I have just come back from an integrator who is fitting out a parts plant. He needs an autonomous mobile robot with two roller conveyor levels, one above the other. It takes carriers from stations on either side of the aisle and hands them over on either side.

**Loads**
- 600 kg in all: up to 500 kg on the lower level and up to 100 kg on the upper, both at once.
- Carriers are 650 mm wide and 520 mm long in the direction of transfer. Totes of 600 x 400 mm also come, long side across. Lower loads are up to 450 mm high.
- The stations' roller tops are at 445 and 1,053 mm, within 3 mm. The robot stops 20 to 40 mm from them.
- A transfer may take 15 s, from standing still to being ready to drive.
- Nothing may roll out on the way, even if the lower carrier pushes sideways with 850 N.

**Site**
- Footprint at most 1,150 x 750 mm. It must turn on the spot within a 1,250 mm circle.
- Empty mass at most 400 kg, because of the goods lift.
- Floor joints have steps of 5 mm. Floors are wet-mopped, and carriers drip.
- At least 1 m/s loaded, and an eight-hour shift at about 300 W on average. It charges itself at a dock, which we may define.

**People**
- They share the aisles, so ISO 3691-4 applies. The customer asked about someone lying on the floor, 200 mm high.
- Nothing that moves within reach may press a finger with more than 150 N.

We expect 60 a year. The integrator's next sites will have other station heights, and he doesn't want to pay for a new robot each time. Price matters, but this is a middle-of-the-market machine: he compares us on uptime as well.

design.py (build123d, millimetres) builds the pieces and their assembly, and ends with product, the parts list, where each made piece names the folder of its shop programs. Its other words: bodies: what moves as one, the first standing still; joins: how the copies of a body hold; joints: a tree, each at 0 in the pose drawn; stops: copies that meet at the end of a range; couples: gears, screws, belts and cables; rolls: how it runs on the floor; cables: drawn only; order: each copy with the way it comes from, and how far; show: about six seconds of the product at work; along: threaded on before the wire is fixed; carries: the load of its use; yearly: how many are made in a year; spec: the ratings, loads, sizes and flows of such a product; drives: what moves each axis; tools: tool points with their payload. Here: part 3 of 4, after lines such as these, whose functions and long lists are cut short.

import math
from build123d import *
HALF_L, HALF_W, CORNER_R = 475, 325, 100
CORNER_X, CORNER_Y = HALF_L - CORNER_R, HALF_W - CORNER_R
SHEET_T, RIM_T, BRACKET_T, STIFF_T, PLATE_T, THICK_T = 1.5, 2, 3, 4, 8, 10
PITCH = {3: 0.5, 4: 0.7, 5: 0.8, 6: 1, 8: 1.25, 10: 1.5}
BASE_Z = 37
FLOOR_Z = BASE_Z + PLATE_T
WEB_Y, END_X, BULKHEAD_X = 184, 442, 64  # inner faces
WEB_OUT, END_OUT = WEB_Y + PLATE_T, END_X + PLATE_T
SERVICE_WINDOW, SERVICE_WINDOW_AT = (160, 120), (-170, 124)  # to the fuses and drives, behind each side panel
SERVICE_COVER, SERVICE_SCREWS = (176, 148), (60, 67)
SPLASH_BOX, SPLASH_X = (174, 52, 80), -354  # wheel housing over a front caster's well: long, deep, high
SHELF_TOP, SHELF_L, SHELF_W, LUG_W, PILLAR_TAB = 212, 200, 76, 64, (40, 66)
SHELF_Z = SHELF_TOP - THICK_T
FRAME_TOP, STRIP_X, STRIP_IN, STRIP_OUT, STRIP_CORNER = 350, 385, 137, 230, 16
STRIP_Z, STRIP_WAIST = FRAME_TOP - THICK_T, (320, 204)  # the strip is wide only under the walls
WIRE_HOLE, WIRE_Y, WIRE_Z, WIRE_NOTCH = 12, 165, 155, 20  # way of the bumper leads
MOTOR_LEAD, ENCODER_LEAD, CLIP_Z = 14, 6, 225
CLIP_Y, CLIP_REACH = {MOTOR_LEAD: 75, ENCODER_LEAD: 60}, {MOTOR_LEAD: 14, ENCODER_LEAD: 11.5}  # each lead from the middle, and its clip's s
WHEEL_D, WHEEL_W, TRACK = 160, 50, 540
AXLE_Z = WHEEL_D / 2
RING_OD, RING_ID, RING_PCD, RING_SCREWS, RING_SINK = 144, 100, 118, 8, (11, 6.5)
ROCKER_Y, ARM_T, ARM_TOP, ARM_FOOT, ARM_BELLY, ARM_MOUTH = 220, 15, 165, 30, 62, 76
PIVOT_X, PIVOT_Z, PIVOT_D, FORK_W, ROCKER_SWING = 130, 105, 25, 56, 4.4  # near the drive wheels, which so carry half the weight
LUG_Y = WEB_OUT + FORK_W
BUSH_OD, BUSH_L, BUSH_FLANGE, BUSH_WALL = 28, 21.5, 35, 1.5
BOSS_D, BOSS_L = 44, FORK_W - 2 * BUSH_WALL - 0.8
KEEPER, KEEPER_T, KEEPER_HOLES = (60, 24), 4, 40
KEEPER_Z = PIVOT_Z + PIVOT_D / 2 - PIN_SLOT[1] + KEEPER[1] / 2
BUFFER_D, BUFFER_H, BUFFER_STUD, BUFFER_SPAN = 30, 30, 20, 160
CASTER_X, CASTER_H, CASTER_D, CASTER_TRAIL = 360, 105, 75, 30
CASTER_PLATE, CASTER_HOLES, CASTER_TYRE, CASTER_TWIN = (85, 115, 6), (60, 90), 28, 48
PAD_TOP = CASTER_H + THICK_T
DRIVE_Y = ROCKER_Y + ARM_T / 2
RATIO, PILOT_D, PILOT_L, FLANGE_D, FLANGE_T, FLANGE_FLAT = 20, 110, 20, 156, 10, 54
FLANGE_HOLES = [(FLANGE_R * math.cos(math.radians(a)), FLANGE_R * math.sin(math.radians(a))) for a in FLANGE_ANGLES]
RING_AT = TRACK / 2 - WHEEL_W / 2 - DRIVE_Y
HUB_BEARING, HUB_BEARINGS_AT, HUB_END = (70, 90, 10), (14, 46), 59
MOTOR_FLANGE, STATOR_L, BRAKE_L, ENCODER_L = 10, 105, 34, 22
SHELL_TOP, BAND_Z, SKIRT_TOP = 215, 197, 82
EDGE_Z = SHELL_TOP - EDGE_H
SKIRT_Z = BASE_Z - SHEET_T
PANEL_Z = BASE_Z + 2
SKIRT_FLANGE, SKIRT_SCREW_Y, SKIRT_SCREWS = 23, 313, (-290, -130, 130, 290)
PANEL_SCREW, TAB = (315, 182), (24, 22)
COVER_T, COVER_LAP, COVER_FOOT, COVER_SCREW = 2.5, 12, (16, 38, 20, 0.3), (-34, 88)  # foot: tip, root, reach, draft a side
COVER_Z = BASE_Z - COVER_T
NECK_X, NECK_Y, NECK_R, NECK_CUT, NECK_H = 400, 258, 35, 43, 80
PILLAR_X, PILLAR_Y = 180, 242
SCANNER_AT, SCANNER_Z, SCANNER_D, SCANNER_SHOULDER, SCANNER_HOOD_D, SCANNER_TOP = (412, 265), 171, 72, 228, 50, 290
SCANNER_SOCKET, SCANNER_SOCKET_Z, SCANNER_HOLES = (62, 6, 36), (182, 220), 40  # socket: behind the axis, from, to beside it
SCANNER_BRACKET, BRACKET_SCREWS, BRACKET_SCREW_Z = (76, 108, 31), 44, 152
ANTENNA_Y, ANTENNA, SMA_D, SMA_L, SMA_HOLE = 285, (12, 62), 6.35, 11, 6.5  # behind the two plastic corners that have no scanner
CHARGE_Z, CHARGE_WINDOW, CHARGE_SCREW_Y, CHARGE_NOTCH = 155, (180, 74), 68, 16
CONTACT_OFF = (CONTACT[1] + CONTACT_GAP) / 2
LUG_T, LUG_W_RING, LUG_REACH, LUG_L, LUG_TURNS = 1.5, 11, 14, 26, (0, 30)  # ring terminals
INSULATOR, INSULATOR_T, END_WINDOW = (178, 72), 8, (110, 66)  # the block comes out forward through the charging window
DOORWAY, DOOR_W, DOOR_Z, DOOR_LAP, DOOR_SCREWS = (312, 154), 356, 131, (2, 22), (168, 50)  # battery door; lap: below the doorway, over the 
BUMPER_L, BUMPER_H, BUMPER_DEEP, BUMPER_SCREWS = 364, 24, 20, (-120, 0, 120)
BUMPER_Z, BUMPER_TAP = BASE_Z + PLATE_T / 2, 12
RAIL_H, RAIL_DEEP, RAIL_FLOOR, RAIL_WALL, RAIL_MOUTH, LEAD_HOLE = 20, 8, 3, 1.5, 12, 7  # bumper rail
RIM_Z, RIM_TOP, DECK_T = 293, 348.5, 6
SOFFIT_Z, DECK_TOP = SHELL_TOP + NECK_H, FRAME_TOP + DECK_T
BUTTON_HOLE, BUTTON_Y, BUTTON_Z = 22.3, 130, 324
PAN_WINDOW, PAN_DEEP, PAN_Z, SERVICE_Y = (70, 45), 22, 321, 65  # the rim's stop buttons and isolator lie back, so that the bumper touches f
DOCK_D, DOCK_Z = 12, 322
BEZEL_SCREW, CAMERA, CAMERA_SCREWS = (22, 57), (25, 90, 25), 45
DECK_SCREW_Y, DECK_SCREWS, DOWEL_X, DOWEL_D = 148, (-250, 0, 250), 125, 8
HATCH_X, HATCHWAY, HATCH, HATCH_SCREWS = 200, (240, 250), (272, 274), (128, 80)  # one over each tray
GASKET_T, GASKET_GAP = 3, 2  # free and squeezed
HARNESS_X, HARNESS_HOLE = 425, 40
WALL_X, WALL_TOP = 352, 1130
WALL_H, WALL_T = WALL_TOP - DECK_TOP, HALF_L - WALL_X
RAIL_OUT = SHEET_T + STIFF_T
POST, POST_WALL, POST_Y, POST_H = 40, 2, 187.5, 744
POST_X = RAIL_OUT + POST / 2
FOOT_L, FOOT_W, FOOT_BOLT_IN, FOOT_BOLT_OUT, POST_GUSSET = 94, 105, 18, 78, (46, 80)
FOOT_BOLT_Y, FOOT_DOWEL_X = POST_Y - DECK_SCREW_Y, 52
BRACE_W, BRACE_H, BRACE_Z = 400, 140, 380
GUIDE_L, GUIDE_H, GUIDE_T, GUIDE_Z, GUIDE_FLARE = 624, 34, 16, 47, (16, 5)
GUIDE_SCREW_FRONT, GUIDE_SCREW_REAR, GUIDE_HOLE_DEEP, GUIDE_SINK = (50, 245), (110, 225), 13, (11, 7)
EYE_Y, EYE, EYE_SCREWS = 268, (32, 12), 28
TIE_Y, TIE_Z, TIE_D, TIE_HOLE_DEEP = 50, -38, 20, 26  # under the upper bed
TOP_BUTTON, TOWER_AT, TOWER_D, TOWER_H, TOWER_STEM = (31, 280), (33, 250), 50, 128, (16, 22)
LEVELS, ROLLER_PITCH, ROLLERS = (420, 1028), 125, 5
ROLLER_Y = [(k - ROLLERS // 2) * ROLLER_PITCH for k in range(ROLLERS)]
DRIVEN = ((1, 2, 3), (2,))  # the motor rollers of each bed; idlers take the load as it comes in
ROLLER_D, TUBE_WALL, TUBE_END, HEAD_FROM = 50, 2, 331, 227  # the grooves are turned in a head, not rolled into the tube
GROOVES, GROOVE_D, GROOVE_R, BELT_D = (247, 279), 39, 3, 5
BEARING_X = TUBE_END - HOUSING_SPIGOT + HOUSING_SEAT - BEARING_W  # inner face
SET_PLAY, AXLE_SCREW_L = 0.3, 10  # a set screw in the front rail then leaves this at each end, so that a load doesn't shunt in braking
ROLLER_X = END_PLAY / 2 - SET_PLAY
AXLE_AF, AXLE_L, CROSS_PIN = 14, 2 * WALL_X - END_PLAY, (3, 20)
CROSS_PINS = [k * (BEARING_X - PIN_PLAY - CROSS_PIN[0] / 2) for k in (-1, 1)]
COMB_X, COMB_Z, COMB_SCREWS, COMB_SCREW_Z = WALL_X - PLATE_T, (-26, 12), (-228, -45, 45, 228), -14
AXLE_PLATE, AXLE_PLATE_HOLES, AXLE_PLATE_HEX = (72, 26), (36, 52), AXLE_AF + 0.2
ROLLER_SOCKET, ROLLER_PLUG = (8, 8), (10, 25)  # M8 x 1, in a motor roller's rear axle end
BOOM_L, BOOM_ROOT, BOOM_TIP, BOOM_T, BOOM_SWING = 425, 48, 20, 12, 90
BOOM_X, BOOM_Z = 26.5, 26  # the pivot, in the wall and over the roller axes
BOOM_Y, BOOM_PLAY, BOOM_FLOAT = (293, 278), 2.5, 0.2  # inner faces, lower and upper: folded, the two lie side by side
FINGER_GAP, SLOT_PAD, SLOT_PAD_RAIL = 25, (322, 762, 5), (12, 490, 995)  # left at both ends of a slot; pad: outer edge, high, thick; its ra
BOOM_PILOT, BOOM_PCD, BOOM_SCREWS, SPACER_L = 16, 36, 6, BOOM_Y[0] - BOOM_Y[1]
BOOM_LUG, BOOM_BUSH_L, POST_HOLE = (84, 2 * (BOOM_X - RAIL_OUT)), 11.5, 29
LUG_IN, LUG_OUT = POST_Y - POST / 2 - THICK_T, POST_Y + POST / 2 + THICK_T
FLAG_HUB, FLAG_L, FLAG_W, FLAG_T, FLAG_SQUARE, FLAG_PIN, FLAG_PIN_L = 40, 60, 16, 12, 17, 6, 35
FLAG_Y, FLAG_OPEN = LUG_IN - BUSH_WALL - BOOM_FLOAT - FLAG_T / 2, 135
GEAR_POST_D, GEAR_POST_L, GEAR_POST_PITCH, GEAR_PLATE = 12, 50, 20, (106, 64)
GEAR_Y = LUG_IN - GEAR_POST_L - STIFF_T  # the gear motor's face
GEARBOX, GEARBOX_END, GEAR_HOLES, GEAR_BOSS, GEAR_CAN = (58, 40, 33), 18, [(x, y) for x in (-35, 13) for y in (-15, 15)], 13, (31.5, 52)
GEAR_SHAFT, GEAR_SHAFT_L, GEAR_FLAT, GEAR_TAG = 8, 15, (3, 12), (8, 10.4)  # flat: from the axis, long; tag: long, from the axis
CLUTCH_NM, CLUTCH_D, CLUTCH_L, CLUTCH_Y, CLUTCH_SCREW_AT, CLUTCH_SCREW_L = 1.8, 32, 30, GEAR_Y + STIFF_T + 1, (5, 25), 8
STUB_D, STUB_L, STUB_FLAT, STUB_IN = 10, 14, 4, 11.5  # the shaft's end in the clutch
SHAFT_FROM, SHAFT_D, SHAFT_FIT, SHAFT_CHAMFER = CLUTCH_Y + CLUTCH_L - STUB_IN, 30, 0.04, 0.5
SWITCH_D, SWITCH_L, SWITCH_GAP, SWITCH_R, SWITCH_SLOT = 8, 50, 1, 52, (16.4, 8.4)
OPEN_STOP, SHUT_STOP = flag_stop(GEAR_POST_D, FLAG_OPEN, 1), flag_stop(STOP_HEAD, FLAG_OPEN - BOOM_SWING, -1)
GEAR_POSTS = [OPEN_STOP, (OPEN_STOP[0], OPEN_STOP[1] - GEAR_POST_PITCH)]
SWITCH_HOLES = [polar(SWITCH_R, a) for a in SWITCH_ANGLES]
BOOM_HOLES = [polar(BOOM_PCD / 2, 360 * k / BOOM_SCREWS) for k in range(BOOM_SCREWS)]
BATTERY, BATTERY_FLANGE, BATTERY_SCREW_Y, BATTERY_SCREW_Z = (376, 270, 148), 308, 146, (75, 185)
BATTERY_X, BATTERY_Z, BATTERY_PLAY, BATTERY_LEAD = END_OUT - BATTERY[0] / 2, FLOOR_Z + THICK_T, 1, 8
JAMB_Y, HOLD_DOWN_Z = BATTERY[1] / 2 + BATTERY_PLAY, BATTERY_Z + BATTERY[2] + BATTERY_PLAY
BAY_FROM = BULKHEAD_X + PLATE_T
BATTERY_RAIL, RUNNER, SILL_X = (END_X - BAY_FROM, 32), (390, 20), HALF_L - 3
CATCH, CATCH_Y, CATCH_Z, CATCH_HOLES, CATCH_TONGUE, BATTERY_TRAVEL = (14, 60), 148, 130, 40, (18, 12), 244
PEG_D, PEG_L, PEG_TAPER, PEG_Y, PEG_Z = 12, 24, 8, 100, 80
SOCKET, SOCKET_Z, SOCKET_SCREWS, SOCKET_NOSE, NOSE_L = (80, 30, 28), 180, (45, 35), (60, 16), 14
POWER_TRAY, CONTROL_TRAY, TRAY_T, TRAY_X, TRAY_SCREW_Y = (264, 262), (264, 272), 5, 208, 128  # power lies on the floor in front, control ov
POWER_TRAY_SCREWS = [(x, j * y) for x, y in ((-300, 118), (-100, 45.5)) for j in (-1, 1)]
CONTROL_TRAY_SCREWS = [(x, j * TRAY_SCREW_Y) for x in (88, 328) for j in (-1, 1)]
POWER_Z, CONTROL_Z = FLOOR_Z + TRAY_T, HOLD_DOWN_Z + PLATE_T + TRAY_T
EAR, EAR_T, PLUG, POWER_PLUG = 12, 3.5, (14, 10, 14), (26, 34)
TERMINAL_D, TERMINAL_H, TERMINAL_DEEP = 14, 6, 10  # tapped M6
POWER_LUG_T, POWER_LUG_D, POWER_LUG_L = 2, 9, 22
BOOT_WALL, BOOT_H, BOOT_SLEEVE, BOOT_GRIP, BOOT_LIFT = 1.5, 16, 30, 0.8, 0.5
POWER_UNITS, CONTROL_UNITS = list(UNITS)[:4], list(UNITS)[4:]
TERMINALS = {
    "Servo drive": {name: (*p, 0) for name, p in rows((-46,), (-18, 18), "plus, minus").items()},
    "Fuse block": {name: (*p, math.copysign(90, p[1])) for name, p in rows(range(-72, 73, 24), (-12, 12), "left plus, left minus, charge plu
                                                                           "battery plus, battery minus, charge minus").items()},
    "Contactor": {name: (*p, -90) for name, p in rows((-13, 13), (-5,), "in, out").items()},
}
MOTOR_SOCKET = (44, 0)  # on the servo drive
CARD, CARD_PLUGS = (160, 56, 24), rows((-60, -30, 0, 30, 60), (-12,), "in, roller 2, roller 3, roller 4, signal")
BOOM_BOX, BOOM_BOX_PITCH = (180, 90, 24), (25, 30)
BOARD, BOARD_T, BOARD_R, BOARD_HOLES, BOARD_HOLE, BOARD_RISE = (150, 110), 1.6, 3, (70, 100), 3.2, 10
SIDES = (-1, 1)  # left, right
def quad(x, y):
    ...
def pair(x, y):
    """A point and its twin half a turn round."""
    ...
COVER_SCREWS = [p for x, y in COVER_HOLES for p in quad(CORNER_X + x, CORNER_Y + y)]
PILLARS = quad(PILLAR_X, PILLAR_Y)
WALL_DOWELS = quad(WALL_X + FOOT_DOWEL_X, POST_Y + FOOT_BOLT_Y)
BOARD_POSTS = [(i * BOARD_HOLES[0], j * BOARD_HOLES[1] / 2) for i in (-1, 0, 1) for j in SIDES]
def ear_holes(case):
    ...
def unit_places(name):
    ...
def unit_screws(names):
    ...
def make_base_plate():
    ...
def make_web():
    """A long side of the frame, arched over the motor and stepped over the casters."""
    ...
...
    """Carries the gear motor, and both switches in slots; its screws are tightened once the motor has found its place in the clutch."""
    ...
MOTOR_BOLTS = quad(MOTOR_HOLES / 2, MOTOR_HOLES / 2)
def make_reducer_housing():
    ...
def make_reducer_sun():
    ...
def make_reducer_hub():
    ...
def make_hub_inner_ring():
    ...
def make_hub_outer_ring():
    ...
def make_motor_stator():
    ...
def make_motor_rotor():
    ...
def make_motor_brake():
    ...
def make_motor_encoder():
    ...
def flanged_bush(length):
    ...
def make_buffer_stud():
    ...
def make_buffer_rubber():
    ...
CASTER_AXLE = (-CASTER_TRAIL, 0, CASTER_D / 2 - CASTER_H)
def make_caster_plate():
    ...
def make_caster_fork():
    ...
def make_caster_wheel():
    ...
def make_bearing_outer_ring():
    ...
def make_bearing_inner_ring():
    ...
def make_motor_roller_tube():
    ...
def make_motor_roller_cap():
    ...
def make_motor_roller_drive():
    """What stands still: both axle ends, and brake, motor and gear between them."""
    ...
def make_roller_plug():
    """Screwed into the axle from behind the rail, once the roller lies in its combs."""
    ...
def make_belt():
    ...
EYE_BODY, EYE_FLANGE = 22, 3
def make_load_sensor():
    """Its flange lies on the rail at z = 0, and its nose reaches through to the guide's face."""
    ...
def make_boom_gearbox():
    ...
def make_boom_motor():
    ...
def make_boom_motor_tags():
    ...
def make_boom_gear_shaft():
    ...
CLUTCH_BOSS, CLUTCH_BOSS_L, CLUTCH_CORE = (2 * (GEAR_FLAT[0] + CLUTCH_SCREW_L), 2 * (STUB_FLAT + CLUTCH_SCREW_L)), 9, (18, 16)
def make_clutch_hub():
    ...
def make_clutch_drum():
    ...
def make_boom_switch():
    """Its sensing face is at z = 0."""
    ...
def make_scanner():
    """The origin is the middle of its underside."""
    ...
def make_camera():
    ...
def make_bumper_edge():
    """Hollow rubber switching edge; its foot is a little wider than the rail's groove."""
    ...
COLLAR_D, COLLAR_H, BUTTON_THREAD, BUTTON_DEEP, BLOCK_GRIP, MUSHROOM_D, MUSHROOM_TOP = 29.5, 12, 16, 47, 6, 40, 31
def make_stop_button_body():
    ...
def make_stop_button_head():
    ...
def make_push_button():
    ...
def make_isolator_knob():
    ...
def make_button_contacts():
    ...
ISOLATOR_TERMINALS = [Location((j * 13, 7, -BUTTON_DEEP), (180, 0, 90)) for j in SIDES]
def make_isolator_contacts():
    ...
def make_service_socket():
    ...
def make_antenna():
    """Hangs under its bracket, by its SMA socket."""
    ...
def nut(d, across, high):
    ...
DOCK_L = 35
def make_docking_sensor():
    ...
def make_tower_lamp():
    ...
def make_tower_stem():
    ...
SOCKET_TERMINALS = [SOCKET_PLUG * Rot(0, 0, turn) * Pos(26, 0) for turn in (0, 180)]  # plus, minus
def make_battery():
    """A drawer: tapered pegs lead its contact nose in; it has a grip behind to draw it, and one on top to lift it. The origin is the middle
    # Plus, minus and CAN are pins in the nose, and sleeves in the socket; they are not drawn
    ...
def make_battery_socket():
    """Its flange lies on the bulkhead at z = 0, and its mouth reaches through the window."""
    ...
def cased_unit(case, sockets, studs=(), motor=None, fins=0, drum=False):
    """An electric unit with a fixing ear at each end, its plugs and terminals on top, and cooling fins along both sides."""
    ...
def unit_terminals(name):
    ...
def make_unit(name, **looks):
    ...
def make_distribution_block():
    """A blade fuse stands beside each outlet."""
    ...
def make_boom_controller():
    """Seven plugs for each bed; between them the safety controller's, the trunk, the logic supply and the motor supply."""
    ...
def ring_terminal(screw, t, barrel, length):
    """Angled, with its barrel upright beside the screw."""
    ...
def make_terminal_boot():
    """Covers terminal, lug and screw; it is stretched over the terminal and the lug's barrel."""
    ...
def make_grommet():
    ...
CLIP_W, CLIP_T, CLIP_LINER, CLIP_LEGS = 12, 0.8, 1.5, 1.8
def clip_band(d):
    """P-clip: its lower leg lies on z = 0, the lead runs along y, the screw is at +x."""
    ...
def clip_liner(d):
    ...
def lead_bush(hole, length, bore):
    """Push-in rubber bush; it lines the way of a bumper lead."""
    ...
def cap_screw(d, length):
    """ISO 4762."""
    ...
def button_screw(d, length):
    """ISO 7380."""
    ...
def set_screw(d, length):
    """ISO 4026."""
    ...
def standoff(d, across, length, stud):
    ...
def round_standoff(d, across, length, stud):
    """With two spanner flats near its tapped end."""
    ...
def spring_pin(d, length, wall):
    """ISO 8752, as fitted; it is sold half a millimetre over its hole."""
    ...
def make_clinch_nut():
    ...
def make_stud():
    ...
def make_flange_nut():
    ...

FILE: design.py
# ---- Places; most lists run front before rear, left before right, lower before upper ----
X, Y, Z = Vector(1, 0, 0), Vector(0, 1, 0), Vector(0, 0, 1)
HALF_TURN, FLIP = Rot(0, 0, 180), Rot(180, 0, 0)
TURNS = (HALF_TURN, Location())  # what is drawn for the rear or the right serves the front or the left, half a turn round


def facing(way, x, y, z):
    """A place whose z points along way; on an upright face its y points up."""
    return Plane((x, y, z), X if abs(way.Z) else Z.cross(way), way).location


WALLS = FRONT, REAR = [turn * Pos(WALL_X, 0, 0) for turn in TURNS]
DRIVES = [facing(Y * j, 0, j * DRIVE_Y, AXLE_Z) for j in SIDES]
MOTORS = [drive * Pos(0, 0, -PILOT_L) for drive in DRIVES]
CASTERS = [Pos(x, y, CASTER_H) for x, y in quad(CASTER_X, ROCKER_Y)]
BUFFERS = [Pos(PIVOT_X + k * BUFFER_SPAN / 2, j * ROCKER_Y, SHELF_Z) for j in SIDES for k in SIDES]
KEEPERS = [facing(Y * j, PIVOT_X, j * (LUG_Y + THICK_T), KEEPER_Z) for j in SIDES]
SERVICE_COVERS = [facing(Y * j, SERVICE_WINDOW_AT[0], j * WEB_OUT, SERVICE_WINDOW_AT[1]) for j in SIDES]
SCANNERS = [turn * Pos(*SCANNER_AT, SCANNER_Z) for turn in TURNS]
CHARGER = facing(-X, -END_OUT, 0, CHARGE_Z)
LUGS = [CHARGER * Pos(0, j * CONTACT_OFF, INSULATOR_T) * FLIP * Rot(0, 0, turn) for j, turn in zip(SIDES, LUG_TURNS)]
SOCKET_AT = facing(-X, BULKHEAD_X, 0, SOCKET_Z)
CLIPS = {d: [facing(X * i, x, j * CLIP_Y[d], CLIP_Z) * TURNS[i * j > 0] for j in SIDES] for d, i, x in ((MOTOR_LEAD, -1, -BAY_FROM), (ENCODER_LEAD, 1, -BULKHEAD_X))}
CATCHES = [facing(X, END_OUT, j * CATCH_Y, CATCH_Z) * TURNS[j > 0] for j in SIDES]
BRACKETS = [turn * Pos(k * SCANNER_AT[0], WEB_OUT, SCANNER_Z) for k in (1, -1) for turn in TURNS]  # two for the scanners, two for the antennas
ANTENNAS = [bracket * Pos(0, ANTENNA_Y - WEB_OUT, -STIFF_T) for bracket in BRACKETS[2:]]
CORNERS = [Pos(i * CORNER_X, j * CORNER_Y, COVER_Z) * Rot(0, 0, turn) for (i, j), turn in zip(quad(1, 1), (180, 90, 270, 0))]
ISOLATOR, REAR_BUTTON = [facing(X, HALF_L - PAN_DEEP, j * BUTTON_Y, PAN_Z) for j in SIDES]
STOP_BUTTONS = [facing(-X, PAN_DEEP - HALF_L, -BUTTON_Y, PAN_Z), *[FRONT * Pos(x, y, WALL_TOP) * Rot(0, 0, 90) for x, y in TOP_BUTTONS], REAR_BUTTON]
PUSH_BUTTONS = [facing(-X, -HALF_L, BUTTON_Y, BUTTON_Z), facing(X, HALF_L, SERVICE_Y, BUTTON_Z)]  # start and reset; brake release
SERVICE = facing(X, HALF_L, -SERVICE_Y, BUTTON_Z)
DOCKS = [facing(Y * j, 0, j * HALF_W, DOCK_Z) for j in SIDES]
TOWER = REAR * Pos(*TOWER_AT, WALL_TOP)
ALONG = Rot(0, 90, 0)  # a roller's z lies along x
IDLERS = [Pos(ROLLER_X, y, z) * ALONG for z, driven in zip(LEVELS, DRIVEN) for k, y in enumerate(ROLLER_Y) if k not in driven]
MOTOR_ROLLERS = [Pos(ROLLER_X, ROLLER_Y[k], z) * ALONG for z, driven in zip(LEVELS, DRIVEN) for k in driven]
AXLE_PLATES = [facing(-X, COMB_X, r.position.Y, r.position.Z) * TURNS[r.position.Y < 0] for r in MOTOR_ROLLERS]
TIES = [(j * TIE_Y, LEVELS[1] + TIE_Z) for j in SIDES]
EYES = [wall * facing(X, RAIL_OUT, y, z + GUIDE_Z) for wall, rear in ((REAR, True), (FRONT, False)) for z in LEVELS for y in eyes(rear)]
CARDS = [REAR * facing(X, RAIL_OUT, 0, z + GUIDE_Z) for z in LEVELS]
BRACES = [wall * facing(X, RAIL_OUT + POST, 0, DECK_TOP + BRACE_Z) for wall in WALLS]
BOOM_BOX_AT, BOARD_FOOT = [brace * Pos(0, 0, STIFF_T) for brace in BRACES]
BOARD_AT = BOARD_FOOT * Pos(0, 0, BOARD_RISE)
BOOMS = [(b, j, fold) for b, fold in enumerate((Z, -Z)) for j in SIDES]  # the lower ones fold up, the upper ones down


def both_ends(roller, x):
    return [roller * FLIP * Pos(0, 0, x), roller * Pos(0, 0, x)]


def on_pivot(boom, y, x_way, z_way):
    b, j, _ = boom
    return Plane((-WALL_X - BOOM_X, j * y, LEVELS[b] + BOOM_Z), x_way, z_way).location


def flat_on(boom, y):
    """Place of a plate on a boom's pivot, y from the middle."""
    return on_pivot(boom, y, boom[2], X.cross(boom[2]))


def round_on(boom, y, way=1):
    """Place of a round piece on a boom's pivot, with its z outboard or inboard, and its x out of the wall."""
    return on_pivot(boom, y, -X, Y * boom[1] * way)


def beside(boom, y, points, way):
    """Places at the holes of a plate on a boom's pivot, with z outboard or inboard."""
    return [facing(Y * boom[1] * way, *(flat_on(boom, y) * Pos(*p)).position) for p in points]


GEAR_MOTORS = [on_pivot(boom, GEAR_Y, -boom[2], Y * boom[1]) for boom in BOOMS]
CLUTCHES = [round_on(boom, CLUTCH_Y) for boom in BOOMS]
SWITCHES = [place for boom in BOOMS for place in beside(boom, FLAG_Y - FLAG_T / 2 - SWITCH_GAP, SWITCH_HOLES, 1)]
POWER_LUGS = {(name, copy, label): place * stud for name in TERMINALS for copy, place in enumerate(unit_places(name)) for label, stud in unit_terminals(name).items()}
POWER_LUGS |= {(name, 0, label): place * stud for name, place, labels, studs in (("Battery socket", SOCKET_AT, ("plus", "minus"), SOCKET_TERMINALS), ("Isolator", ISOLATOR, ("out", "in"), ISOLATOR_TERMINALS))
               for label, stud in zip(labels, studs)}


def at(places, piece):
    return [place * piece for place in places]


if __name__ == "__main__":
    assembly = Compound(children=[
        Pos(0, 0, BASE_Z) * make_base_plate(),  # Base plate-1
        *at([Pos(0, j * (WEB_Y + PLATE_T / 2), 0) for j in SIDES], make_web()),  # Web
        *at([turn * Pos(BULKHEAD_X, 0, FLOOR_Z) for turn in TURNS], make_bulkhead()),  # Bulkhead
        HALF_TURN * Pos(END_X, 0, FLOOR_Z) * make_end_plate(),  # End plate-1
        *at([Pos(END_X + PLATE_T / 2, 0, FLOOR_Z) * turn for turn in TURNS], make_jamb()),  # Jamb
        *at([Pos(SILL_X - RUNNER[0] / 2, j * PEG_Y, FLOOR_Z) for j in SIDES], make_battery_runner()),  # Battery runner
        *at([Pos(BAY_FROM, j * (JAMB_Y + STIFF_T / 2), FLOOR_Z) for j in SIDES], make_battery_guide()),  # Battery guide
        *at([Pos(BAY_FROM, j * TRAY_SCREW_Y, HOLD_DOWN_Z) for j in SIDES], make_battery_rail()),  # Battery rail
        *at([turn * Pos(0, DECK_SCREW_Y, STRIP_Z) for turn in TURNS], make_top_strip()),  # Top strip

        *at([Pos(PIVOT_X, j * WEB_OUT, SHELF_Z) * TURNS[j > 0] for j in SIDES], make_shelf()),  # Shelf
        *at([Pos(-PILLAR_X, j * WEB_OUT, SHELF_Z) * TURNS[j > 0] for j in SIDES], make_pillar_tab()),  # Pillar tab
        *at([Pos(SPLASH_X, j * WEB_Y, FLOOR_Z) * TURNS[j > 0] for j in SIDES], make_wheel_housing()),  # Wheel housing
        *at(SERVICE_COVERS, make_service_cover()),  # Service cover
        *at([c * Pos(x, y, RIM_T) for c in SERVICE_COVERS for x, y in quad(*SERVICE_SCREWS)], button_screw(4, 8)),  # Service cover screw
        *at([Pos(PIVOT_X, j * LUG_Y, PIVOT_Z) * TURNS[j > 0] for j in SIDES], make_pivot_lug()),  # Pivot lug
        *at(CASTERS, make_caster_pad()),  # Caster pad
        *at([Pos(-CASTER_X, j * WEB_OUT, PAD_TOP) * Rot(0, 0, 90 * j) for j in SIDES], make_caster_gusset()),  # Caster gusset
        *at(BUFFERS, make_buffer_stud()),  # Buffer stud
        *at(BUFFERS, make_buffer_rubber()),  # Buffer rubber
        *at([b * Pos(0, 0, THICK_T) for b in BUFFERS], nut(8, 13, 6.8)),  # Buffer nut
        *at(CASTERS, make_caster_plate()),  # Caster plate
        *at(CASTERS, make_caster_fork()),  # Caster fork
        *at([c * Pos(CASTER_AXLE) * facing(Y * j, 0, j * CASTER_TWIN / 2, 0) for c in CASTERS for j in SIDES], make_caster_wheel()),  # Caster wheel
        *at([c * Pos(x, y, -CASTER_PLATE[2]) * FLIP for c in CASTERS for x, y in quad(CASTER_HOLES[0] / 2, CASTER_HOLES[1] / 2)], cap_screw(8, 16)),  # Caster screw
        *at([Pos(0, j * ROCKER_Y, AXLE_Z) for j in SIDES], make_rocker_arm()),  # Rocker arm
        *at([facing(Y, PIVOT_X, j * ROCKER_Y, PIVOT_Z) for j in SIDES], make_rocker_boss()),  # Rocker boss
        *at([facing(Y * k, PIVOT_X, j * ROCKER_Y + k * BOSS_L / 2, PIVOT_Z) for j in SIDES for k in SIDES], flanged_bush(BUSH_L)),  # Pivot bush
        *at([facing(Y * j, PIVOT_X, j * WEB_Y, PIVOT_Z) for j in SIDES], make_pivot_pin()),  # Pivot pin
        *at(KEEPERS, make_keeper()),  # Keeper
        *at([k * Pos(x, y, KEEPER_T) for k in KEEPERS for x, y in pair(KEEPER_HOLES / 2, 0)], cap_screw(6, 12)),  # Keeper screw
        *at(DRIVES, make_reducer_housing()),  # Reducer housing
        *at(DRIVES, make_reducer_sun()),  # Reducer sun
        *at(DRIVES, make_reducer_hub()),  # Reducer hub
        *at([d * Pos(0, 0, z) for d in DRIVES for z in HUB_BEARINGS_AT], make_hub_inner_ring()),  # Hub bearing inner ring
        *at([d * Pos(0, 0, z) for d in DRIVES for z in HUB_BEARINGS_AT], make_hub_outer_ring()),  # Hub bearing outer ring
        *at([d * Pos(x, y, -ARM_T) * FLIP for d in DRIVES for x, y in FLANGE_HOLES], cap_screw(8, 25)),  # Reducer screw
        *at(MOTORS, make_motor_stator()),  # Motor stator
        *at(MOTORS, make_motor_rotor()),  # Motor rotor
        *at(MOTORS, make_motor_brake()),  # Motor brake
        *at(MOTORS, make_motor_encoder()),  # Motor encoder
        *at([m * Pos(x, y, -MOTOR_FLANGE) * FLIP for m in MOTORS for x, y in MOTOR_BOLTS], cap_screw(6, 20)),  # Motor screw
        *at([d * Pos(0, 0, RING_AT) for d in DRIVES], make_wheel_ring()),  # Wheel ring
        *at([d * Pos(0, 0, RING_AT + WHEEL_W / 2) for d in DRIVES], make_tyre()),  # Tyre
        *at([d * p * Pos(0, 0, RING_AT + WHEEL_W - RING_SINK[1]) for d in DRIVES for p in PolarLocations(RING_PCD / 2, RING_SCREWS)], cap_screw(6, 50)),  # Wheel screw
        Pos(-TRAY_X, 0, FLOOR_Z) * make_power_tray(),  # Power tray-1
        Pos(TRAY_X, 0, CONTROL_Z - TRAY_T) * make_control_tray(),  # Control tray-1
        *at([Pos(x, y, POWER_Z) for x, y in POWER_TRAY_SCREWS] + [Pos(x, y, CONTROL_Z) for x, y in CONTROL_TRAY_SCREWS], cap_screw(6, 12)),  # Tray screw
        *at(unit_places("Servo drive"), make_unit("Servo drive", motor=MOTOR_SOCKET, fins=12)),  # Servo drive
        *at(unit_places("Fuse block"), make_unit("Fuse block")),  # Fuse block
        *at(unit_places("Contactor"), make_unit("Contactor", drum=True)),  # Contactor
        *at(unit_places("Converter"), make_unit("Converter", fins=6)),  # Converter
        *at(unit_places("Precharge resistor"), make_unit("Precharge resistor")),  # Precharge resistor
        *at(unit_places("Computer"), make_unit("Computer", fins=13)),  # Computer
        *at(unit_places("Safety controller"), make_unit("Safety controller")),  # Safety controller
        *at(unit_places("Router"), make_unit("Router")),  # Router
        *at(unit_places("Distribution block"), make_distribution_block()),  # Distribution block
        *at(unit_places("Inertial sensor"), make_unit("Inertial sensor")),  # Inertial sensor
        *at(unit_places("Sounder"), make_unit("Sounder")),  # Sounder
        *at([Pos(x, y, POWER_Z + EAR_T) for x, y in unit_screws(POWER_UNITS)], cap_screw(4, 8)),  # Power unit screw
        *at([Pos(x, y, CONTROL_Z + EAR_T) for x, y in unit_screws(CONTROL_UNITS)], cap_screw(4, 8)),  # Control unit screw
        *at([stud * Pos(0, 0, TERMINAL_H) for stud in POWER_LUGS.values()], ring_terminal(6, POWER_LUG_T, POWER_LUG_D, POWER_LUG_L)),  # Power lug
        *at([stud * Pos(0, 0, TERMINAL_H + POWER_LUG_T) for stud in POWER_LUGS.values()], cap_screw(6, 10)),  # Terminal screw
        *at([stud * Pos(0, 0, BOOT_LIFT) for stud in POWER_LUGS.values()], make_terminal_boot()),  # Terminal boot
        Pos(BATTERY_X, 0, BATTERY_Z) * make_battery(),  # Battery-1
        *at([facing(X, END_OUT + BRACKET_T, j * BATTERY_SCREW_Y, z) for j in SIDES for z in BATTERY_SCREW_Z], cap_screw(6, 10)),  # Battery screw
        *at(CATCHES, make_battery_catch()),  # Battery catch
        *at([c * Pos(x, y, STIFF_T) for c in CATCHES for x, y in pair(0, CATCH_HOLES / 2)], cap_screw(6, 10)),  # Catch screw
        SOCKET_AT * make_battery_socket(),  # Battery socket-1
        *at([SOCKET_AT * Pos(j * SOCKET_SCREWS[0], SOCKET_SCREWS[1], EAR_T) for j in SIDES], cap_screw(4, 10)),  # Socket screw
        *at(CLIPS[MOTOR_LEAD], clip_band(MOTOR_LEAD)),  # Motor clip band
        *at(CLIPS[MOTOR_LEAD], clip_liner(MOTOR_LEAD)),  # Motor clip liner
        *at(CLIPS[ENCODER_LEAD], clip_band(ENCODER_LEAD)),  # Encoder clip band
        *at(CLIPS[ENCODER_LEAD], clip_liner(ENCODER_LEAD)),  # Encoder clip liner
        *at([clip * Pos(CLIP_REACH[d], 0, CLIP_LEGS) for d, clips in CLIPS.items() for clip in clips], button_screw(5, 8)),  # Clip screw
        *at([turn * facing(-X, END_OUT, WIRE_Y, WIRE_Z) for turn in TURNS], lead_bush(WIRE_HOLE, PLATE_T, 8)),  # Frame bush
        CHARGER * make_charge_insulator(),  # Charge insulator-1
        *at([CHARGER * turn * Pos(0, CONTACT_OFF, INSULATOR_T) for turn in TURNS], make_charge_contact()),  # Charge contact
        *at([CHARGER * Pos(x, y, 0) * FLIP for x, y in CONTACT_SCREWS], cap_screw(5, 14)),  # Contact screw
        *at(LUGS, ring_terminal(5, LUG_T, 8, LUG_L)),  # Cable lug
        *at([lug * Pos(0, 0, LUG_T) for lug in LUGS], cap_screw(5, 8)),  # Lug screw
        *at([CHARGER * Pos(x, y, INSULATOR_T) for x, y in pair(CHARGE_SCREW_Y, 0)], cap_screw(5, 16)),  # Insulator screw
        *at(BRACKETS, make_scanner_bracket()),  # Scanner bracket
        *at(SCANNERS, make_scanner()),  # Scanner
        *at([s * Pos(x, y, -STIFF_T) * FLIP for s in SCANNERS for x, y in pair(SCANNER_HOLES / 2, 0)], button_screw(5, 10)),  # Scanner screw
        *at([b * facing(Y, k * BRACKET_SCREWS / 2, STIFF_T, BRACKET_SCREW_Z - SCANNER_Z) for b in BRACKETS for k in SIDES], cap_screw(6, 12)),  # Bracket screw
        *at(ANTENNAS, make_antenna()),  # Antenna
        *at([a * Pos(0, 0, STIFF_T) for a in ANTENNAS], nut(SMA_D, 8, 2)),  # Antenna nut
        *at(CORNERS, make_corner_cover()),  # Corner cover
        *at([Pos(x, y, COVER_Z + COVER_FOOT[3] / 2) * FLIP for x, y in COVER_SCREWS], button_screw(4, 8)),  # Cover screw
        Pos(0, 0, SHELF_TOP) * make_shell_top(),  # Shell top-1
        *at([turn * Pos(CORNER_X, CORNER_Y, EDGE_Z) for turn in TURNS], make_scanner_corner()),  # Scanner corner
        *at([turn * Pos(-CORNER_X, CORNER_Y, EDGE_Z) * Rot(0, 0, 90) for turn in TURNS], make_shell_corner()),  # Shell corner
        HALF_TURN * make_front_panel(),  # Front panel-1
        make_rear_panel(),  # Rear panel-1
        *at([facing(-X, HALF_L - SHEET_T, y, DOOR_Z + z) for y, z in quad(*DOOR_SCREWS)], make_clinch_nut()),  # Door nut
        Pos(HALF_L, 0, DOOR_Z) * make_battery_door(),  # Battery door-1
        *at([facing(X, HALF_L + SHEET_T, y, DOOR_Z + z) for y, z in quad(*DOOR_SCREWS)], button_screw(4, 6)),  # Door screw
        *at([Pos(0, 0, SHELL_TOP) * turn for turn in TURNS], make_neck()),  # Neck
        *at([turn * Pos(i * PANEL_SCREW[0], HALF_W - SHEET_T, EDGE_Z) for turn in TURNS for i in SIDES], make_panel_tab()),  # Panel tab
        *at([Pos(x, y, SHELL_TOP) for x, y in PILLARS], standoff(6, 10, NECK_H, 12)),  # Shell pillar
        *at([turn * Pos(0, HALF_W, PANEL_Z) for turn in TURNS], make_side_panel()),  # Side panel
        *at([turn * facing(Y, i * PANEL_SCREW[0], HALF_W, PANEL_SCREW[1]) for turn in TURNS for i in SIDES], button_screw(4, 6)),  # Panel screw
        *at([turn * Pos(0, HALF_W + SHEET_T, SKIRT_Z) for turn in TURNS], make_skirt()),  # Skirt
        *at([turn * Pos(x, SKIRT_SCREW_Y, SKIRT_Z) * FLIP for turn in TURNS for x in SKIRT_SCREWS], button_screw(4, 8)),  # Skirt screw
        *at([turn * facing(X, HALF_L - SHEET_T, WIRE_Y, BUMPER_Z) for turn in TURNS], lead_bush(LEAD_HOLE, SHEET_T + RAIL_FLOOR, 4.2)),  # Cable bush
        *at([turn * Pos(HALF_L, 0, BUMPER_Z) for turn in TURNS], make_bumper_rail()),  # Bumper rail
        *at([turn * facing(X, HALF_L + RAIL_FLOOR, y, BUMPER_Z) for turn in TURNS for y in BUMPER_SCREWS], button_screw(4, 12)),  # Bumper screw
        *at([turn * Pos(HALF_L, 0, BUMPER_Z) for turn in TURNS], make_bumper_edge()),  # Bumper edge
        Pos(0, 0, SOFFIT_Z) * make_soffit(),  # Soffit-1
        Pos(0, 0, RIM_Z) * HALF_TURN * make_front_rim(),  # Front rim-1
        Pos(0, 0, RIM_Z) * make_rear_rim(),  # Rear rim-1
        *at([turn * Pos(HALF_L - RIM_T, y, SOFFIT_Z + BRACKET_T) for turn, y in ((Location(), -BUTTON_Y), (Location(), BUTTON_Y), (HALF_TURN, BUTTON_Y))], make_button_pan()),  # Button pan
        *at([turn * Pos(0, HALF_W, RIM_Z) for turn in TURNS], make_side_rim()),  # Side rim
        *at([Pos(x, y, SOFFIT_Z + BRACKET_T) for x, y in PILLARS], button_screw(6, 12)),  # Soffit screw
        Pos(-HALF_L, 0, RIM_Z) * make_camera_bezel(),  # Camera bezel-1
        *at([Pos(BEZEL_SCREW[0] - HALF_L, j * BEZEL_SCREW[1], SOFFIT_Z + 2 * BRACKET_T) for j in SIDES], button_screw(3, 6)),  # Bezel screw
        Pos(CAMERA_X - HALF_L, 0, SOFFIT_Z + BRACKET_T) * make_camera(),  # Depth camera-1
        *at([Pos(CAMERA_X - HALF_L, j * CAMERA_SCREWS / 2, SOFFIT_Z) * FLIP for j in SIDES], button_screw(3, 8)),  # Camera screw
        *at(STOP_BUTTONS, make_stop_button_body()),  # Stop button body
        *at(STOP_BUTTONS, make_stop_button_head()),  # Stop button head
        *at([b * Pos(0, 0, -t) * FLIP for b, t in zip(STOP_BUTTONS, (RIM_T, BRACKET_T, BRACKET_T, RIM_T))], nut(22, 27, 6)),  # Stop button nut
        *at(STOP_BUTTONS, make_button_contacts()),  # Stop button contacts
        *at(PUSH_BUTTONS, make_push_button()),  # Push button
        *at([b * Pos(0, 0, -RIM_T) * FLIP for b in PUSH_BUTTONS], nut(22, 27, 6)),  # Push button nut
        *at(PUSH_BUTTONS, make_button_contacts()),  # Push button contacts
        ISOLATOR * make_isolator_knob(),  # Isolator knob-1
        ISOLATOR * Pos(0, 0, -RIM_T) * FLIP * nut(22, 27, 6),  # Isolator nut-1
        ISOLATOR * make_isolator_contacts(),  # Isolator contacts-1
        SERVICE * make_service_socket(),  # Service socket-1
        SERVICE * Pos(0, 0, -RIM_T) * FLIP * nut(22, 27, 6),  # Service socket nut-1
        *at(DOCKS, make_docking_sensor()),  # Docking sensor
        *at([d * Pos(0, 0, -RIM_T) * FLIP for d in DOCKS], nut(DOCK_D, 17, 4)),  # Docking sensor nut
        *at([Pos(x, y, DECK_TOP) for x, y in pair(DOWEL_X, DECK_SCREW_Y)], spring_pin(DOWEL_D, THICK_T + DECK_T, 1.5)),  # Deck dowel
        Pos(0, 0, FRAME_TOP) * make_deck_plate(),  # Deck plate-1
        *at([Pos(x, j * DECK_SCREW_Y, DECK_TOP) for x in DECK_SCREWS for j in SIDES], button_screw(10, 16)),  # Deck screw
        *at([Pos(x, y, DECK_TOP) for x, y in pair(HARNESS_X, 0)], make_grommet()),  # Grommet
        *at([Pos(i * HATCH_X, 0, DECK_TOP + GASKET_GAP) for i in SIDES], make_hatch()),  # Hatch
        *at([Pos(i * HATCH_X, 0, DECK_TOP + GASKET_GAP - GASKET_T) for i in SIDES], make_hatch_gasket()),  # Hatch gasket
        *at([Pos(i * HATCH_X + x, y, DECK_TOP + GASKET_GAP + RIM_T) for i in SIDES for x, y in quad(*HATCH_SCREWS)], button_screw(5, 10)),  # Hatch screw
        *at([w * Pos(0, 0, DECK_TOP + PLATE_T / 2) * side * Pos(0, POST_Y, 0) for w in WALLS for side in (FLIP, Location())], make_wall_foot()),  # Wall foot
        *at([FRONT * Pos(POST_X, j * POST_Y, DECK_TOP + PLATE_T) for j in SIDES], make_front_post()),  # Front post
        *at([REAR * Pos(POST_X, j * POST_Y, DECK_TOP + PLATE_T) for j in SIDES], make_post()),  # Post
        *at([w * Pos(RAIL_OUT + POST, j * POST_Y, DECK_TOP + PLATE_T) for w in WALLS for j in SIDES], make_post_gusset()),  # Post gusset
        *at(BRACES, make_brace()),  # Brace
        *at([FRONT * Pos(SHEET_T, 0, z) for z in LEVELS], make_front_rail()),  # Front rail
        *at([REAR * Pos(SHEET_T, 0, z) for z in LEVELS], make_rear_rail()),  # Rear rail
        *at([Pos(x, y, DECK_TOP + PLATE_T) for x, y in WALL_DOWELS], spring_pin(DOWEL_D, THICK_T + DECK_T, 1.5)),  # Wall dowel
        *at([w * Pos(FOOT_BOLT_IN, j * DECK_SCREW_Y, DECK_TOP + PLATE_T) for w in WALLS for j in SIDES], cap_screw(10, 25)),  # Wall bolt
        *at([w * Pos(FOOT_BOLT_OUT, j * POST_Y + k * FOOT_BOLT_Y, DECK_TOP + PLATE_T) for w in WALLS for j, k in quad(1, 1)], cap_screw(6, 14)),  # Foot screw
        FRONT * Pos(0, 0, WALL_MID) * make_front_skin(),  # Front skin-1
        REAR * Pos(0, 0, WALL_MID) * make_wall_skin(),  # Wall skin-1
        *at([facing(X * j, SLOT_PAD[2] / 2 - WALL_X, 0, WALL_MID) for j in SIDES], make_slot_pad()),  # Slot pad
        *at([w * Pos(0, 0, z) for w in WALLS for z in LEVELS], make_roller_comb()),  # Roller comb
        *at([w * facing(X, RAIL_OUT, y, z + COMB_SCREW_Z) for w in WALLS for z in LEVELS for y in COMB_SCREWS], cap_screw(8, 12)),  # Comb screw
        *at([FRONT * Pos(0, 0, z + GUIDE_Z) for z in LEVELS], make_front_guide()),  # Front guide
        *at([REAR * Pos(0, 0, z + GUIDE_Z) for z in LEVELS], make_rear_guide()),  # Rear guide
        *at([FRONT * facing(-X, GUIDE_SINK[1] - GUIDE_T, y, z + GUIDE_Z) for z in LEVELS for y in guide_screws(False)], cap_screw(6, 16)),  # Front guide screw
        *at([REAR * facing(X, RAIL_OUT, y, z + GUIDE_Z) for z in LEVELS for y in guide_screws(True)], cap_screw(6, 14)),  # Guide screw
        *at([Pos(0, y, z) * ALONG for y, z in TIES], make_cross_tie()),  # Cross tie
        *at([w * facing(X, RAIL_OUT, y, z) for w in WALLS for y, z in TIES], cap_screw(8, 20)),  # Tie screw
        *at([r * Pos(0, 0, -TUBE_END) for r in IDLERS], make_roller_tube()),  # Roller tube
        *at([r * Pos(0, 0, HEAD_FROM) for r in IDLERS], make_groove_head()),  # Groove head
        *at([e for r in IDLERS for e in both_ends(r, TUBE_END)], make_bearing_housing()),  # Bearing housing
        *at([e for r in IDLERS for e in both_ends(r, BEARING_X)], make_bearing_outer_ring()),  # Roller bearing outer ring
        *at([e for r in IDLERS for e in both_ends(r, BEARING_X)], make_bearing_inner_ring()),  # Roller bearing inner ring
        *at(IDLERS, make_roller_axle()),  # Roller axle
        *at([r * Pos(0, CROSS_PIN[1] / 2, z) * Rot(-90, 0, 0) for r in IDLERS for z in CROSS_PINS], spring_pin(*CROSS_PIN, 0.6)),  # Axle pin
        *at(MOTOR_ROLLERS, make_motor_roller_tube()),  # Motor roller tube
        *at([e for r in MOTOR_ROLLERS for e in both_ends(r, TUBE_END)], make_motor_roller_cap()),  # Motor roller cap
        *at(MOTOR_ROLLERS, make_motor_roller_drive()),  # Motor roller drive
        *at([r * Pos(0, 0, AXLE_L / 2) for r in MOTOR_ROLLERS], make_roller_plug()),  # Roller plug
        *at([Pos(ROLLER_X + GROOVES[k % 2], y, z) * ALONG for z in LEVELS for k, y in enumerate(ROLLER_Y[:-1])], make_belt()),  # Belt
        *at(AXLE_PLATES, make_axle_plate()),  # Axle plate
        *at([p * Pos(x, 0, BRACKET_T) for p in AXLE_PLATES for x in AXLE_PLATE_HOLES], button_screw(4, 8)),  # Axle plate screw
        *at([facing(-X, ROLLER_X - AXLE_L / 2 - SET_PLAY - AXLE_SCREW_L, y, z) for z in LEVELS for y in ROLLER_Y], set_screw(6, AXLE_SCREW_L)),  # Axle screw
        *at(CARDS, cased_unit(CARD, CARD_PLUGS.values())),  # Roller card
        *at([c * Pos(x, y, EAR_T) for c in CARDS for x, y in ear_holes(CARD)], button_screw(4, 8)),  # Card screw
        *at(EYES, make_load_sensor()),  # Load sensor
        *at([e * Pos(x, y, EYE_FLANGE) for e in EYES for x, y in pair(0, EYE_SCREWS / 2)], cap_screw(3, 6)),  # Sensor screw
        *at([flat_on(boom, y) for boom in BOOMS for y in (LUG_IN + THICK_T / 2, LUG_OUT - THICK_T / 2)], make_boom_lug()),  # Boom lug
        *at([round_on(boom, y, way) for boom in BOOMS for y, way in ((LUG_IN, -1), (LUG_OUT, 1))], flanged_bush(BOOM_BUSH_L)),  # Boom bush
        *at([round_on(boom, SHAFT_FROM) for boom in BOOMS], make_boom_shaft()),  # Boom shaft
        *at([flat_on(boom, BOOM_Y[boom[0]] + BOOM_T / 2) * (FLIP if boom[0] else Location()) for boom in BOOMS], make_boom()),  # Boom
        *at([flat_on(boom, BOOM_Y[1] + boom[0] * BOOM_T + SPACER_L / 2) * Pos(0, 0, -SPACER_L / 2) for boom in BOOMS], make_boom_spacer()),  # Boom spacer
        *at([p for boom in BOOMS for p in beside(boom, BOOM_Y[0] + BOOM_T, BOOM_HOLES, 1)], cap_screw(5, 35)),  # Boom screw

        *at([flat_on(boom, FLAG_Y) for boom in BOOMS], make_boom_flag()),  # Boom flag
        *at([round_on(boom, FLAG_Y) * facing(X, FLAG_PIN_L / 2, 0, 0) for boom in BOOMS], spring_pin(FLAG_PIN, FLAG_PIN_L, 1.2)),  # Flag pin
        *at([p for boom in BOOMS for p in beside(boom, LUG_IN, [SHUT_STOP], -1)], cap_screw(8, 8)),  # Stop screw
        *at(CLUTCHES, make_clutch_hub()),  # Clutch hub
        *at(CLUTCHES, make_clutch_drum()),  # Clutch drum
        *at([c * facing(X, flat + CLUTCH_SCREW_L, 0, z) for c in CLUTCHES for flat, z in zip((GEAR_FLAT[0], STUB_FLAT), CLUTCH_SCREW_AT)], set_screw(4, CLUTCH_SCREW_L)),  # Clutch screw
        *at([p for boom in BOOMS for p in beside(boom, LUG_IN, GEAR_POSTS, -1)], round_standoff(6, GEAR_POST_D, GEAR_POST_L, 8)),  # Gear standoff
        *at([flat_on(boom, GEAR_Y + STIFF_T / 2) for boom in BOOMS], make_gear_plate()),  # Gear plate
        *at([p for boom in BOOMS for p in beside(boom, GEAR_Y, GEAR_POSTS, -1)], cap_screw(6, 12)),  # Gear plate screw
        *at(GEAR_MOTORS, make_boom_gearbox()),  # Boom gearbox
        *at(GEAR_MOTORS, make_boom_motor()),  # Boom motor
        *at(GEAR_MOTORS, make_boom_motor_tags()),  # Boom motor tags
        *at([round_on(boom, GEAR_Y) for boom in BOOMS], make_boom_gear_shaft()),  # Boom gear shaft
        *at([g * Pos(x, y, STIFF_T) for g in GEAR_MOTORS for x, y in GEAR_HOLES], button_screw(4, 8)),  # Gearbox screw
        *at(SWITCHES, make_boom_switch()),  # Boom switch
        *at([p for boom in BOOMS for y, way in ((GEAR_Y, -1), (GEAR_Y + STIFF_T, 1)) for p in beside(boom, y, SWITCH_HOLES, way)], nut(SWITCH_D, 13, 4)),  # Boom switch nut
        BOOM_BOX_AT * make_boom_controller(),  # Boom controller-1
        *at([BOOM_BOX_AT * Pos(x, y, EAR_T) for x, y in ear_holes(BOOM_BOX)], cap_screw(4, 8)),  # Controller screw
        *at([BOARD_FOOT * Pos(x, y, 0) for x, y in BOARD_POSTS], standoff(3, 5.5, BOARD_RISE, 6)),  # Board standoff
        BOARD_AT * make_io_board(),  # IO board-1
        *at([BOARD_AT * Pos(x, y, BOARD_T) for x, y in BOARD_POSTS], cap_screw(3, 6)),  # Board screw
        *at([w * Pos(0, 0, WALL_MID) * side for w in WALLS for side in (FLIP, Location())], make_wall_cover()),  # Wall cover
        FRONT * Pos(0, 0, WALL_TOP) * make_front_cap(),  # Front cap-1
        REAR * Pos(0, 0, WALL_TOP) * make_rear_cap(),  # Rear cap-1
        *at([w * Pos(WALL_T, 0, WALL_MID) for w in WALLS], make_centre_panel()),  # Centre panel
        *at([w * facing(-X, WALL_T, y, WALL_MID + z) for w in WALLS for y, z in STUDS], make_stud()),  # Panel stud
        *at([w * facing(-X, WALL_T - SHEET_T, y, WALL_MID + z) for w in WALLS for y, z in STUDS], make_flange_nut()),  # Panel nut
        *at([w * facing(X, 2 * SHEET_T, y, WALL_MID + z) for w in WALLS for y, z in SKIN_SCREWS], make_clinch_nut()),  # Clinch nut
        *at([w * facing(-X, 0, y, WALL_MID + z) for w in WALLS for y, z in SKIN_SCREWS], button_screw(4, 6)),  # Skin screw
        TOWER * make_tower_lamp(),  # Tower lamp-1
        TOWER * make_tower_stem(),  # Tower stem-1
        TOWER * Pos(0, 0, -BRACKET_T) * FLIP * nut(TOWER_STEM[0], 22, 6),  # Tower nut-1
    ])


# ---- The product ----
WHITE, GREY, DARK, FRAME_GREY = "white paint", "#9a9a9e paint", "#707072 paint", "#55585c paint"
S235, DC01 = "mild steel S235", "steel DC01"
MADE = {
    (S235, FRAME_GREY): ["Base plate", "Web", "Bulkhead", "End plate", "Jamb", "Battery runner", "Top strip", "Shelf", "Pivot lug", "Caster pad", "Caster gusset", "Rocker arm", "Rocker boss",
                         "Pillar tab", "Wheel housing", "Battery guide", "Battery rail", "Wall foot", "Post", "Front post", "Post gusset", "Brace", "Front rail", "Rear rail", "Boom lug"],
    (S235, "zinc steel"): ["Keeper", "Scanner bracket", "Cross tie", "Axle plate", "Battery catch", "Boom flag", "Gear plate"],
    (S235, WHITE): ["Roller comb", "Shell corner", "Scanner corner"],
    ("structural steel S355", "zinc steel"): ["Boom shaft"],
    ("aluminium 7075-T6", "aluminium"): ["Boom"],
    (S235, "#b4b4b8 paint"): ["Deck plate", "Hatch"],
    (DC01, WHITE): ["Shell top", "Front panel", "Rear panel", "Battery door", "Neck", "Panel tab", "Side panel", "Soffit", "Front rim", "Rear rim", "Side rim", "Button pan",
                    "Wall skin", "Front skin", "Wall cover", "Front cap", "Rear cap"],
    (DC01, GREY): ["Skirt"],
    (DC01, DARK): ["Centre panel"],
    ("alloy steel 42CrMo4", "steel"): ["Pivot pin"],
    ("steel C45", "blackened steel"): ["Wheel ring"],
    ("free-cutting steel 11SMnPb30", "zinc steel"): ["Roller axle"],
    ("stainless steel 304", "stainless steel"): ["Roller tube"],
    ("aluminium 5052-H32", "aluminium"): ["Power tray", "Control tray"],
    ("aluminium 6061-T6", "aluminium"): ["Front guide", "Rear guide", "Groove head", "Bearing housing", "Boom spacer"],
    ("aluminium 6063-T6", "black anodised aluminium"): ["Bumper rail"],
    ("copper", "copper"): ["Charge contact"],
    ("acetal (POM)", "black plastic"): ["Charge insulator"],
    ("ABS", "#58585c plastic"): ["Corner cover"],
    ("PA12", "white plastic"): ["Camera bezel"],
    ("TPU", "black rubber"): ["Tyre"],  # polyurethane, moulded onto the blasted and primed ring
    ("PC", "clear"): ["Service cover"],
    ("rubber EPDM", "white rubber"): ["Slot pad"],
    ("foam", "black rubber"): ["Hatch gasket"],
    ("FR4", "green"): ["IO board"],
}
# Screws of wheels, reducers, motors, casters, keepers, deck, walls, roller axles and booms go in with medium thread locker, which is not drawn
STANDARD = {
    "ISO4762 M3x6": ["Sensor screw", "Board screw"], "ISO4762 M4x8": ["Power unit screw", "Control unit screw", "Controller screw"], "ISO4762 M4x10": ["Socket screw"],
    "ISO4762 M5x8": ["Lug screw"], "ISO4762 M5x14": ["Contact screw"], "ISO4762 M5x16": ["Insulator screw"], "ISO4762 M5x35": ["Boom screw"],
    "ISO4762 M6x10": ["Battery screw", "Catch screw", "Terminal screw"], "ISO4762 M6x16": ["Front guide screw"], "ISO4026 M4x8": ["Clutch screw"], "ISO4026 M6x10": ["Axle screw"],
    "ISO4762 M6x12": ["Keeper screw", "Tray screw", "Bracket screw", "Gear plate screw"], "ISO4762 M6x14": ["Guide screw", "Foot screw"], "ISO4762 M6x20": ["Motor screw"], "ISO4762 M6x50": ["Wheel screw"],
    "ISO4762 M8x8": ["Stop screw"], "ISO4762 M8x12": ["Comb screw"], "ISO4762 M8x16": ["Caster screw"], "ISO4762 M8x20": ["Tie screw"], "ISO4762 M8x25": ["Reducer screw"], "ISO4762 M10x25": ["Wall bolt"],
    "ISO7380 M3x6": ["Bezel screw"], "ISO7380 M3x8": ["Camera screw"], "ISO7380 M4x6": ["Panel screw", "Door screw", "Skin screw"],
    "ISO7380 M4x8": ["Cover screw", "Skirt screw", "Axle plate screw", "Card screw", "Gearbox screw", "Service cover screw"], "ISO7380 M4x12": ["Bumper screw"],
    "ISO7380 M5x8": ["Clip screw"], "ISO7380 M5x10": ["Scanner screw", "Hatch screw"], "ISO7380 M6x12": ["Soffit screw"], "ISO7380 M10x16": ["Deck screw"],
    "ISO4032 M8": ["Buffer nut"], "CLINCH M4": ["Clinch nut", "Door nut"],
}


def thread(male, d, z0, z1, places=((0, 0),), pitch=None):
    return [{"male": male, "d": d, "pitch": pitch or PITCH[d], "from": [x, y, z0], "to": [x, y, z1]} for x, y in places]


def standoff_threads(d, length, stud):
    return thread(True, d, 0, -stud) + thread(False, d, length, length - 2.2 * d)


def cross_thread(d, z, outside, bore):
    return [{"male": False, "d": d, "pitch": PITCH[d], "from": [outside / 2, 0, z], "to": [bore / 2, 0, z]}]


def terminal_threads(studs):
    ends = [[tuple((stud * Pos(0, 0, z)).position) for z in (TERMINAL_H, TERMINAL_H - TERMINAL_DEEP)] for stud in studs]
    return [{"male": False, "d": 6, "pitch": PITCH[6], "from": a, "to": b} for a, b in ends]


BUTTON_MALE, BUTTON_FEMALE = thread(True, 22, -BUTTON_THREAD, 0, pitch=1.5), thread(False, 22, 0, 6, pitch=1.5)
BLOCK_FEMALE = thread(False, 22, -BUTTON_THREAD, BLOCK_GRIP - BUTTON_THREAD, pitch=1.5)
BUSH_STRIP = "mild steel strip with sintered bronze and PTFE lining"
# Units as sold: each piece with its material, finish, grams and threads
BOUGHT = {
    "planetary hub reducer 20:1, 90 N m, 180 N m peak, 6 kN radial, sealed, NEMA 34 input": {
        "Reducer housing": ("steel", "blackened steel", 2500, thread(False, 8, 0, FLANGE_T, FLANGE_HOLES) + thread(False, 6, -PILOT_L, 14 - PILOT_L, MOTOR_BOLTS)),
        "Reducer sun": ("steel", "steel", 200), "Hub bearing inner ring": ("steel", "steel", 65), "Hub bearing outer ring": ("steel", "steel", 75),
        "Reducer hub": ("steel", "blackened steel", 1100, thread(False, 6, RING_AT, FLANGE_T + 1, [tuple(p.position)[:2] for p in PolarLocations(RING_PCD / 2, RING_SCREWS)]))},
    "servo motor 48 V 1000 W, 3.2 N m, 8 N m peak, 3000 rpm, with 24 V spring brake 4 N m and sin/cos safety encoder": {
        "Motor stator": ("aluminium", "black paint", 2500), "Motor rotor": ("steel", "steel", 900), "Motor brake": ("steel", "dark grey paint", 750), "Motor encoder": ("pa6", "black plastic", 120)},
    "flanged composite bush 25 x 28 x 21.5, flange 35": {"Pivot bush": (BUSH_STRIP, "tin-plated steel", 24)},
    "flanged composite bush 25 x 28 x 11.5, flange 35": {"Boom bush": (BUSH_STRIP, "tin-plated steel", 15)},
    "rubber stop buffer 30 x 30, M8 stud": {"Buffer stud": ("steel", "zinc steel", 19, thread(True, 8, 0, BUFFER_STUD)), "Buffer rubber": ("rubber", "black rubber", 23)},
    "heavy twin-wheel swivel castor 75 x 28, polyurethane, sealed ball bearings, 450 kg": {
        "Caster plate": ("steel", "zinc steel", 680), "Caster fork": ("steel", "zinc steel", 780), "Caster wheel": ("polyurethane", "black plastic", 305)},
    "sealed heavy conveyor ball bearing 40 x 12, clearance C4, 4.75 kN static, with 14 mm hexagon bore and long inner ring": {
        "Roller bearing outer ring": ("steel", "steel", 48), "Roller bearing inner ring": ("steel", "steel", 38)},
    "heavy motor roller 50 x 2 x 680, 14 mm hexagon axle with M8 socket, two grooves, steel end caps, 3500 N radial, brushless 24 V 50 W, planetary gear 20:1, Hall sensors and brake": {
        "Motor roller tube": ("stainless steel", "stainless steel", 1580), "Motor roller cap": ("steel", "zinc steel", 190),
        "Motor roller drive": ("steel", "steel", 2600, thread(False, ROLLER_SOCKET[0], AXLE_L / 2, AXLE_L / 2 - ROLLER_SOCKET[1] - 1, pitch=1))},
    "motor roller plug M8 x 1, keyed, moulded on its lead": {"Roller plug": ("polyurethane with brass contacts", "black plastic", 6, thread(True, ROLLER_SOCKET[0], 0, -ROLLER_SOCKET[1], pitch=1))},
    "round drive belt 5 mm, endless, 365 long": {"Belt": ("polyurethane rubber", "black rubber", 8.6)},
    "worm gear motor 24 V 10 rpm, 3.5 N m, 58 x 40, shaft 8 mm": {
        "Boom gearbox": ("zinc alloy", "zinc alloy", 230, thread(False, 4, 0, -6, GEAR_HOLES)), "Boom motor": ("nickel steel", "nickel", 160),
        "Boom motor tags": ("brass", "brass", 0.2), "Boom gear shaft": ("steel", "steel", 19)},
    "friction slip clutch 32 x 30, shaft to shaft, bores 8 and 10, set to 1.8 N m": {
        "Clutch hub": ("steel", "zinc steel", 34, cross_thread(4, CLUTCH_SCREW_AT[0], CLUTCH_BOSS[0], GEAR_SHAFT)),
        "Clutch drum": ("steel", "zinc steel", 80, cross_thread(4, CLUTCH_SCREW_AT[1], CLUTCH_BOSS[1], STUB_D))},
    "inductive proximity switch M8 x 1 x 50, 24 V, 2 mm": {
        "Boom switch": ("brass", "nickel", 13, thread(True, SWITCH_D, 5 - SWITCH_L, 0, pitch=1)), "Boom switch nut": ("brass", "nickel", 3, thread(False, SWITCH_D, 0, 4, pitch=1))},
    "photoelectric sensor with background suppression, 24 V, PNP, set to 640 mm": {"Load sensor": ("abs", "black plastic", 25)},
    "safety laser scanner 24 V 5 W, 275 degrees": {"Scanner": ("aluminium", "black plastic", 450, thread(False, 5, 0, 10, pair(SCANNER_HOLES / 2, 0)))},
    "depth camera, USB 3": {"Depth camera": ("aluminium", "#38383a plastic", 75, thread(False, 3, 0, 7, pair(0, CAMERA_SCREWS / 2)))},
    "rubber safety switching edge 24 x 364, two-channel": {"Bumper edge": ("rubber EPDM", "black rubber", 130)},
    "mushroom emergency stop, 22 mm fixing, 40 mm domed head, two positive-opening contacts": {
        "Stop button body": ("pa6", "black plastic", 14, BUTTON_MALE), "Stop button head": ("pa6", "#d23c14 plastic", 14),
        "Stop button nut": ("pa6", "grey plastic", 4, BUTTON_FEMALE), "Stop button contacts": ("pa6", "grey plastic", 28, BLOCK_FEMALE)},
    "flush push button 22 mm, 2 NO": {"Push button": ("pa6", "white plastic", 16, BUTTON_MALE), "Push button nut": ("pa6", "grey plastic", 4, BUTTON_FEMALE), "Push button contacts": ("pa6", "grey plastic", 28, BLOCK_FEMALE)},
    "battery isolator switch 60 V DC 125 A, 22 mm fixing": {
        "Isolator knob": ("pa6", "black plastic", 25, BUTTON_MALE), "Isolator nut": ("pa6", "grey plastic", 4, BUTTON_FEMALE), "Isolator contacts": ("pa6", "grey plastic", 140, BLOCK_FEMALE + terminal_threads(ISOLATOR_TERMINALS))},
    "RJ45 panel socket with dust cap, 22 mm fixing": {"Service socket": ("pa6", "black plastic", 22, BUTTON_MALE), "Service socket nut": ("pa6", "grey plastic", 4, BUTTON_FEMALE)},
    "stub antenna 2.4 and 5 GHz on an SMA bulkhead socket": {
        "Antenna": ("abs", "black plastic", 12, thread(True, SMA_D, 0, SMA_L, pitch=0.706)), "Antenna nut": ("brass", "brass", 0.5, thread(False, SMA_D, 0, 2, pitch=0.706))},
    "infrared docking transceiver M12, 24 V": {"Docking sensor": ("brass", "black plastic", 20, thread(True, DOCK_D, -DOCK_L, 0, pitch=1)), "Docking sensor nut": ("brass", "nickel", 4, thread(False, DOCK_D, 0, 4, pitch=1))},
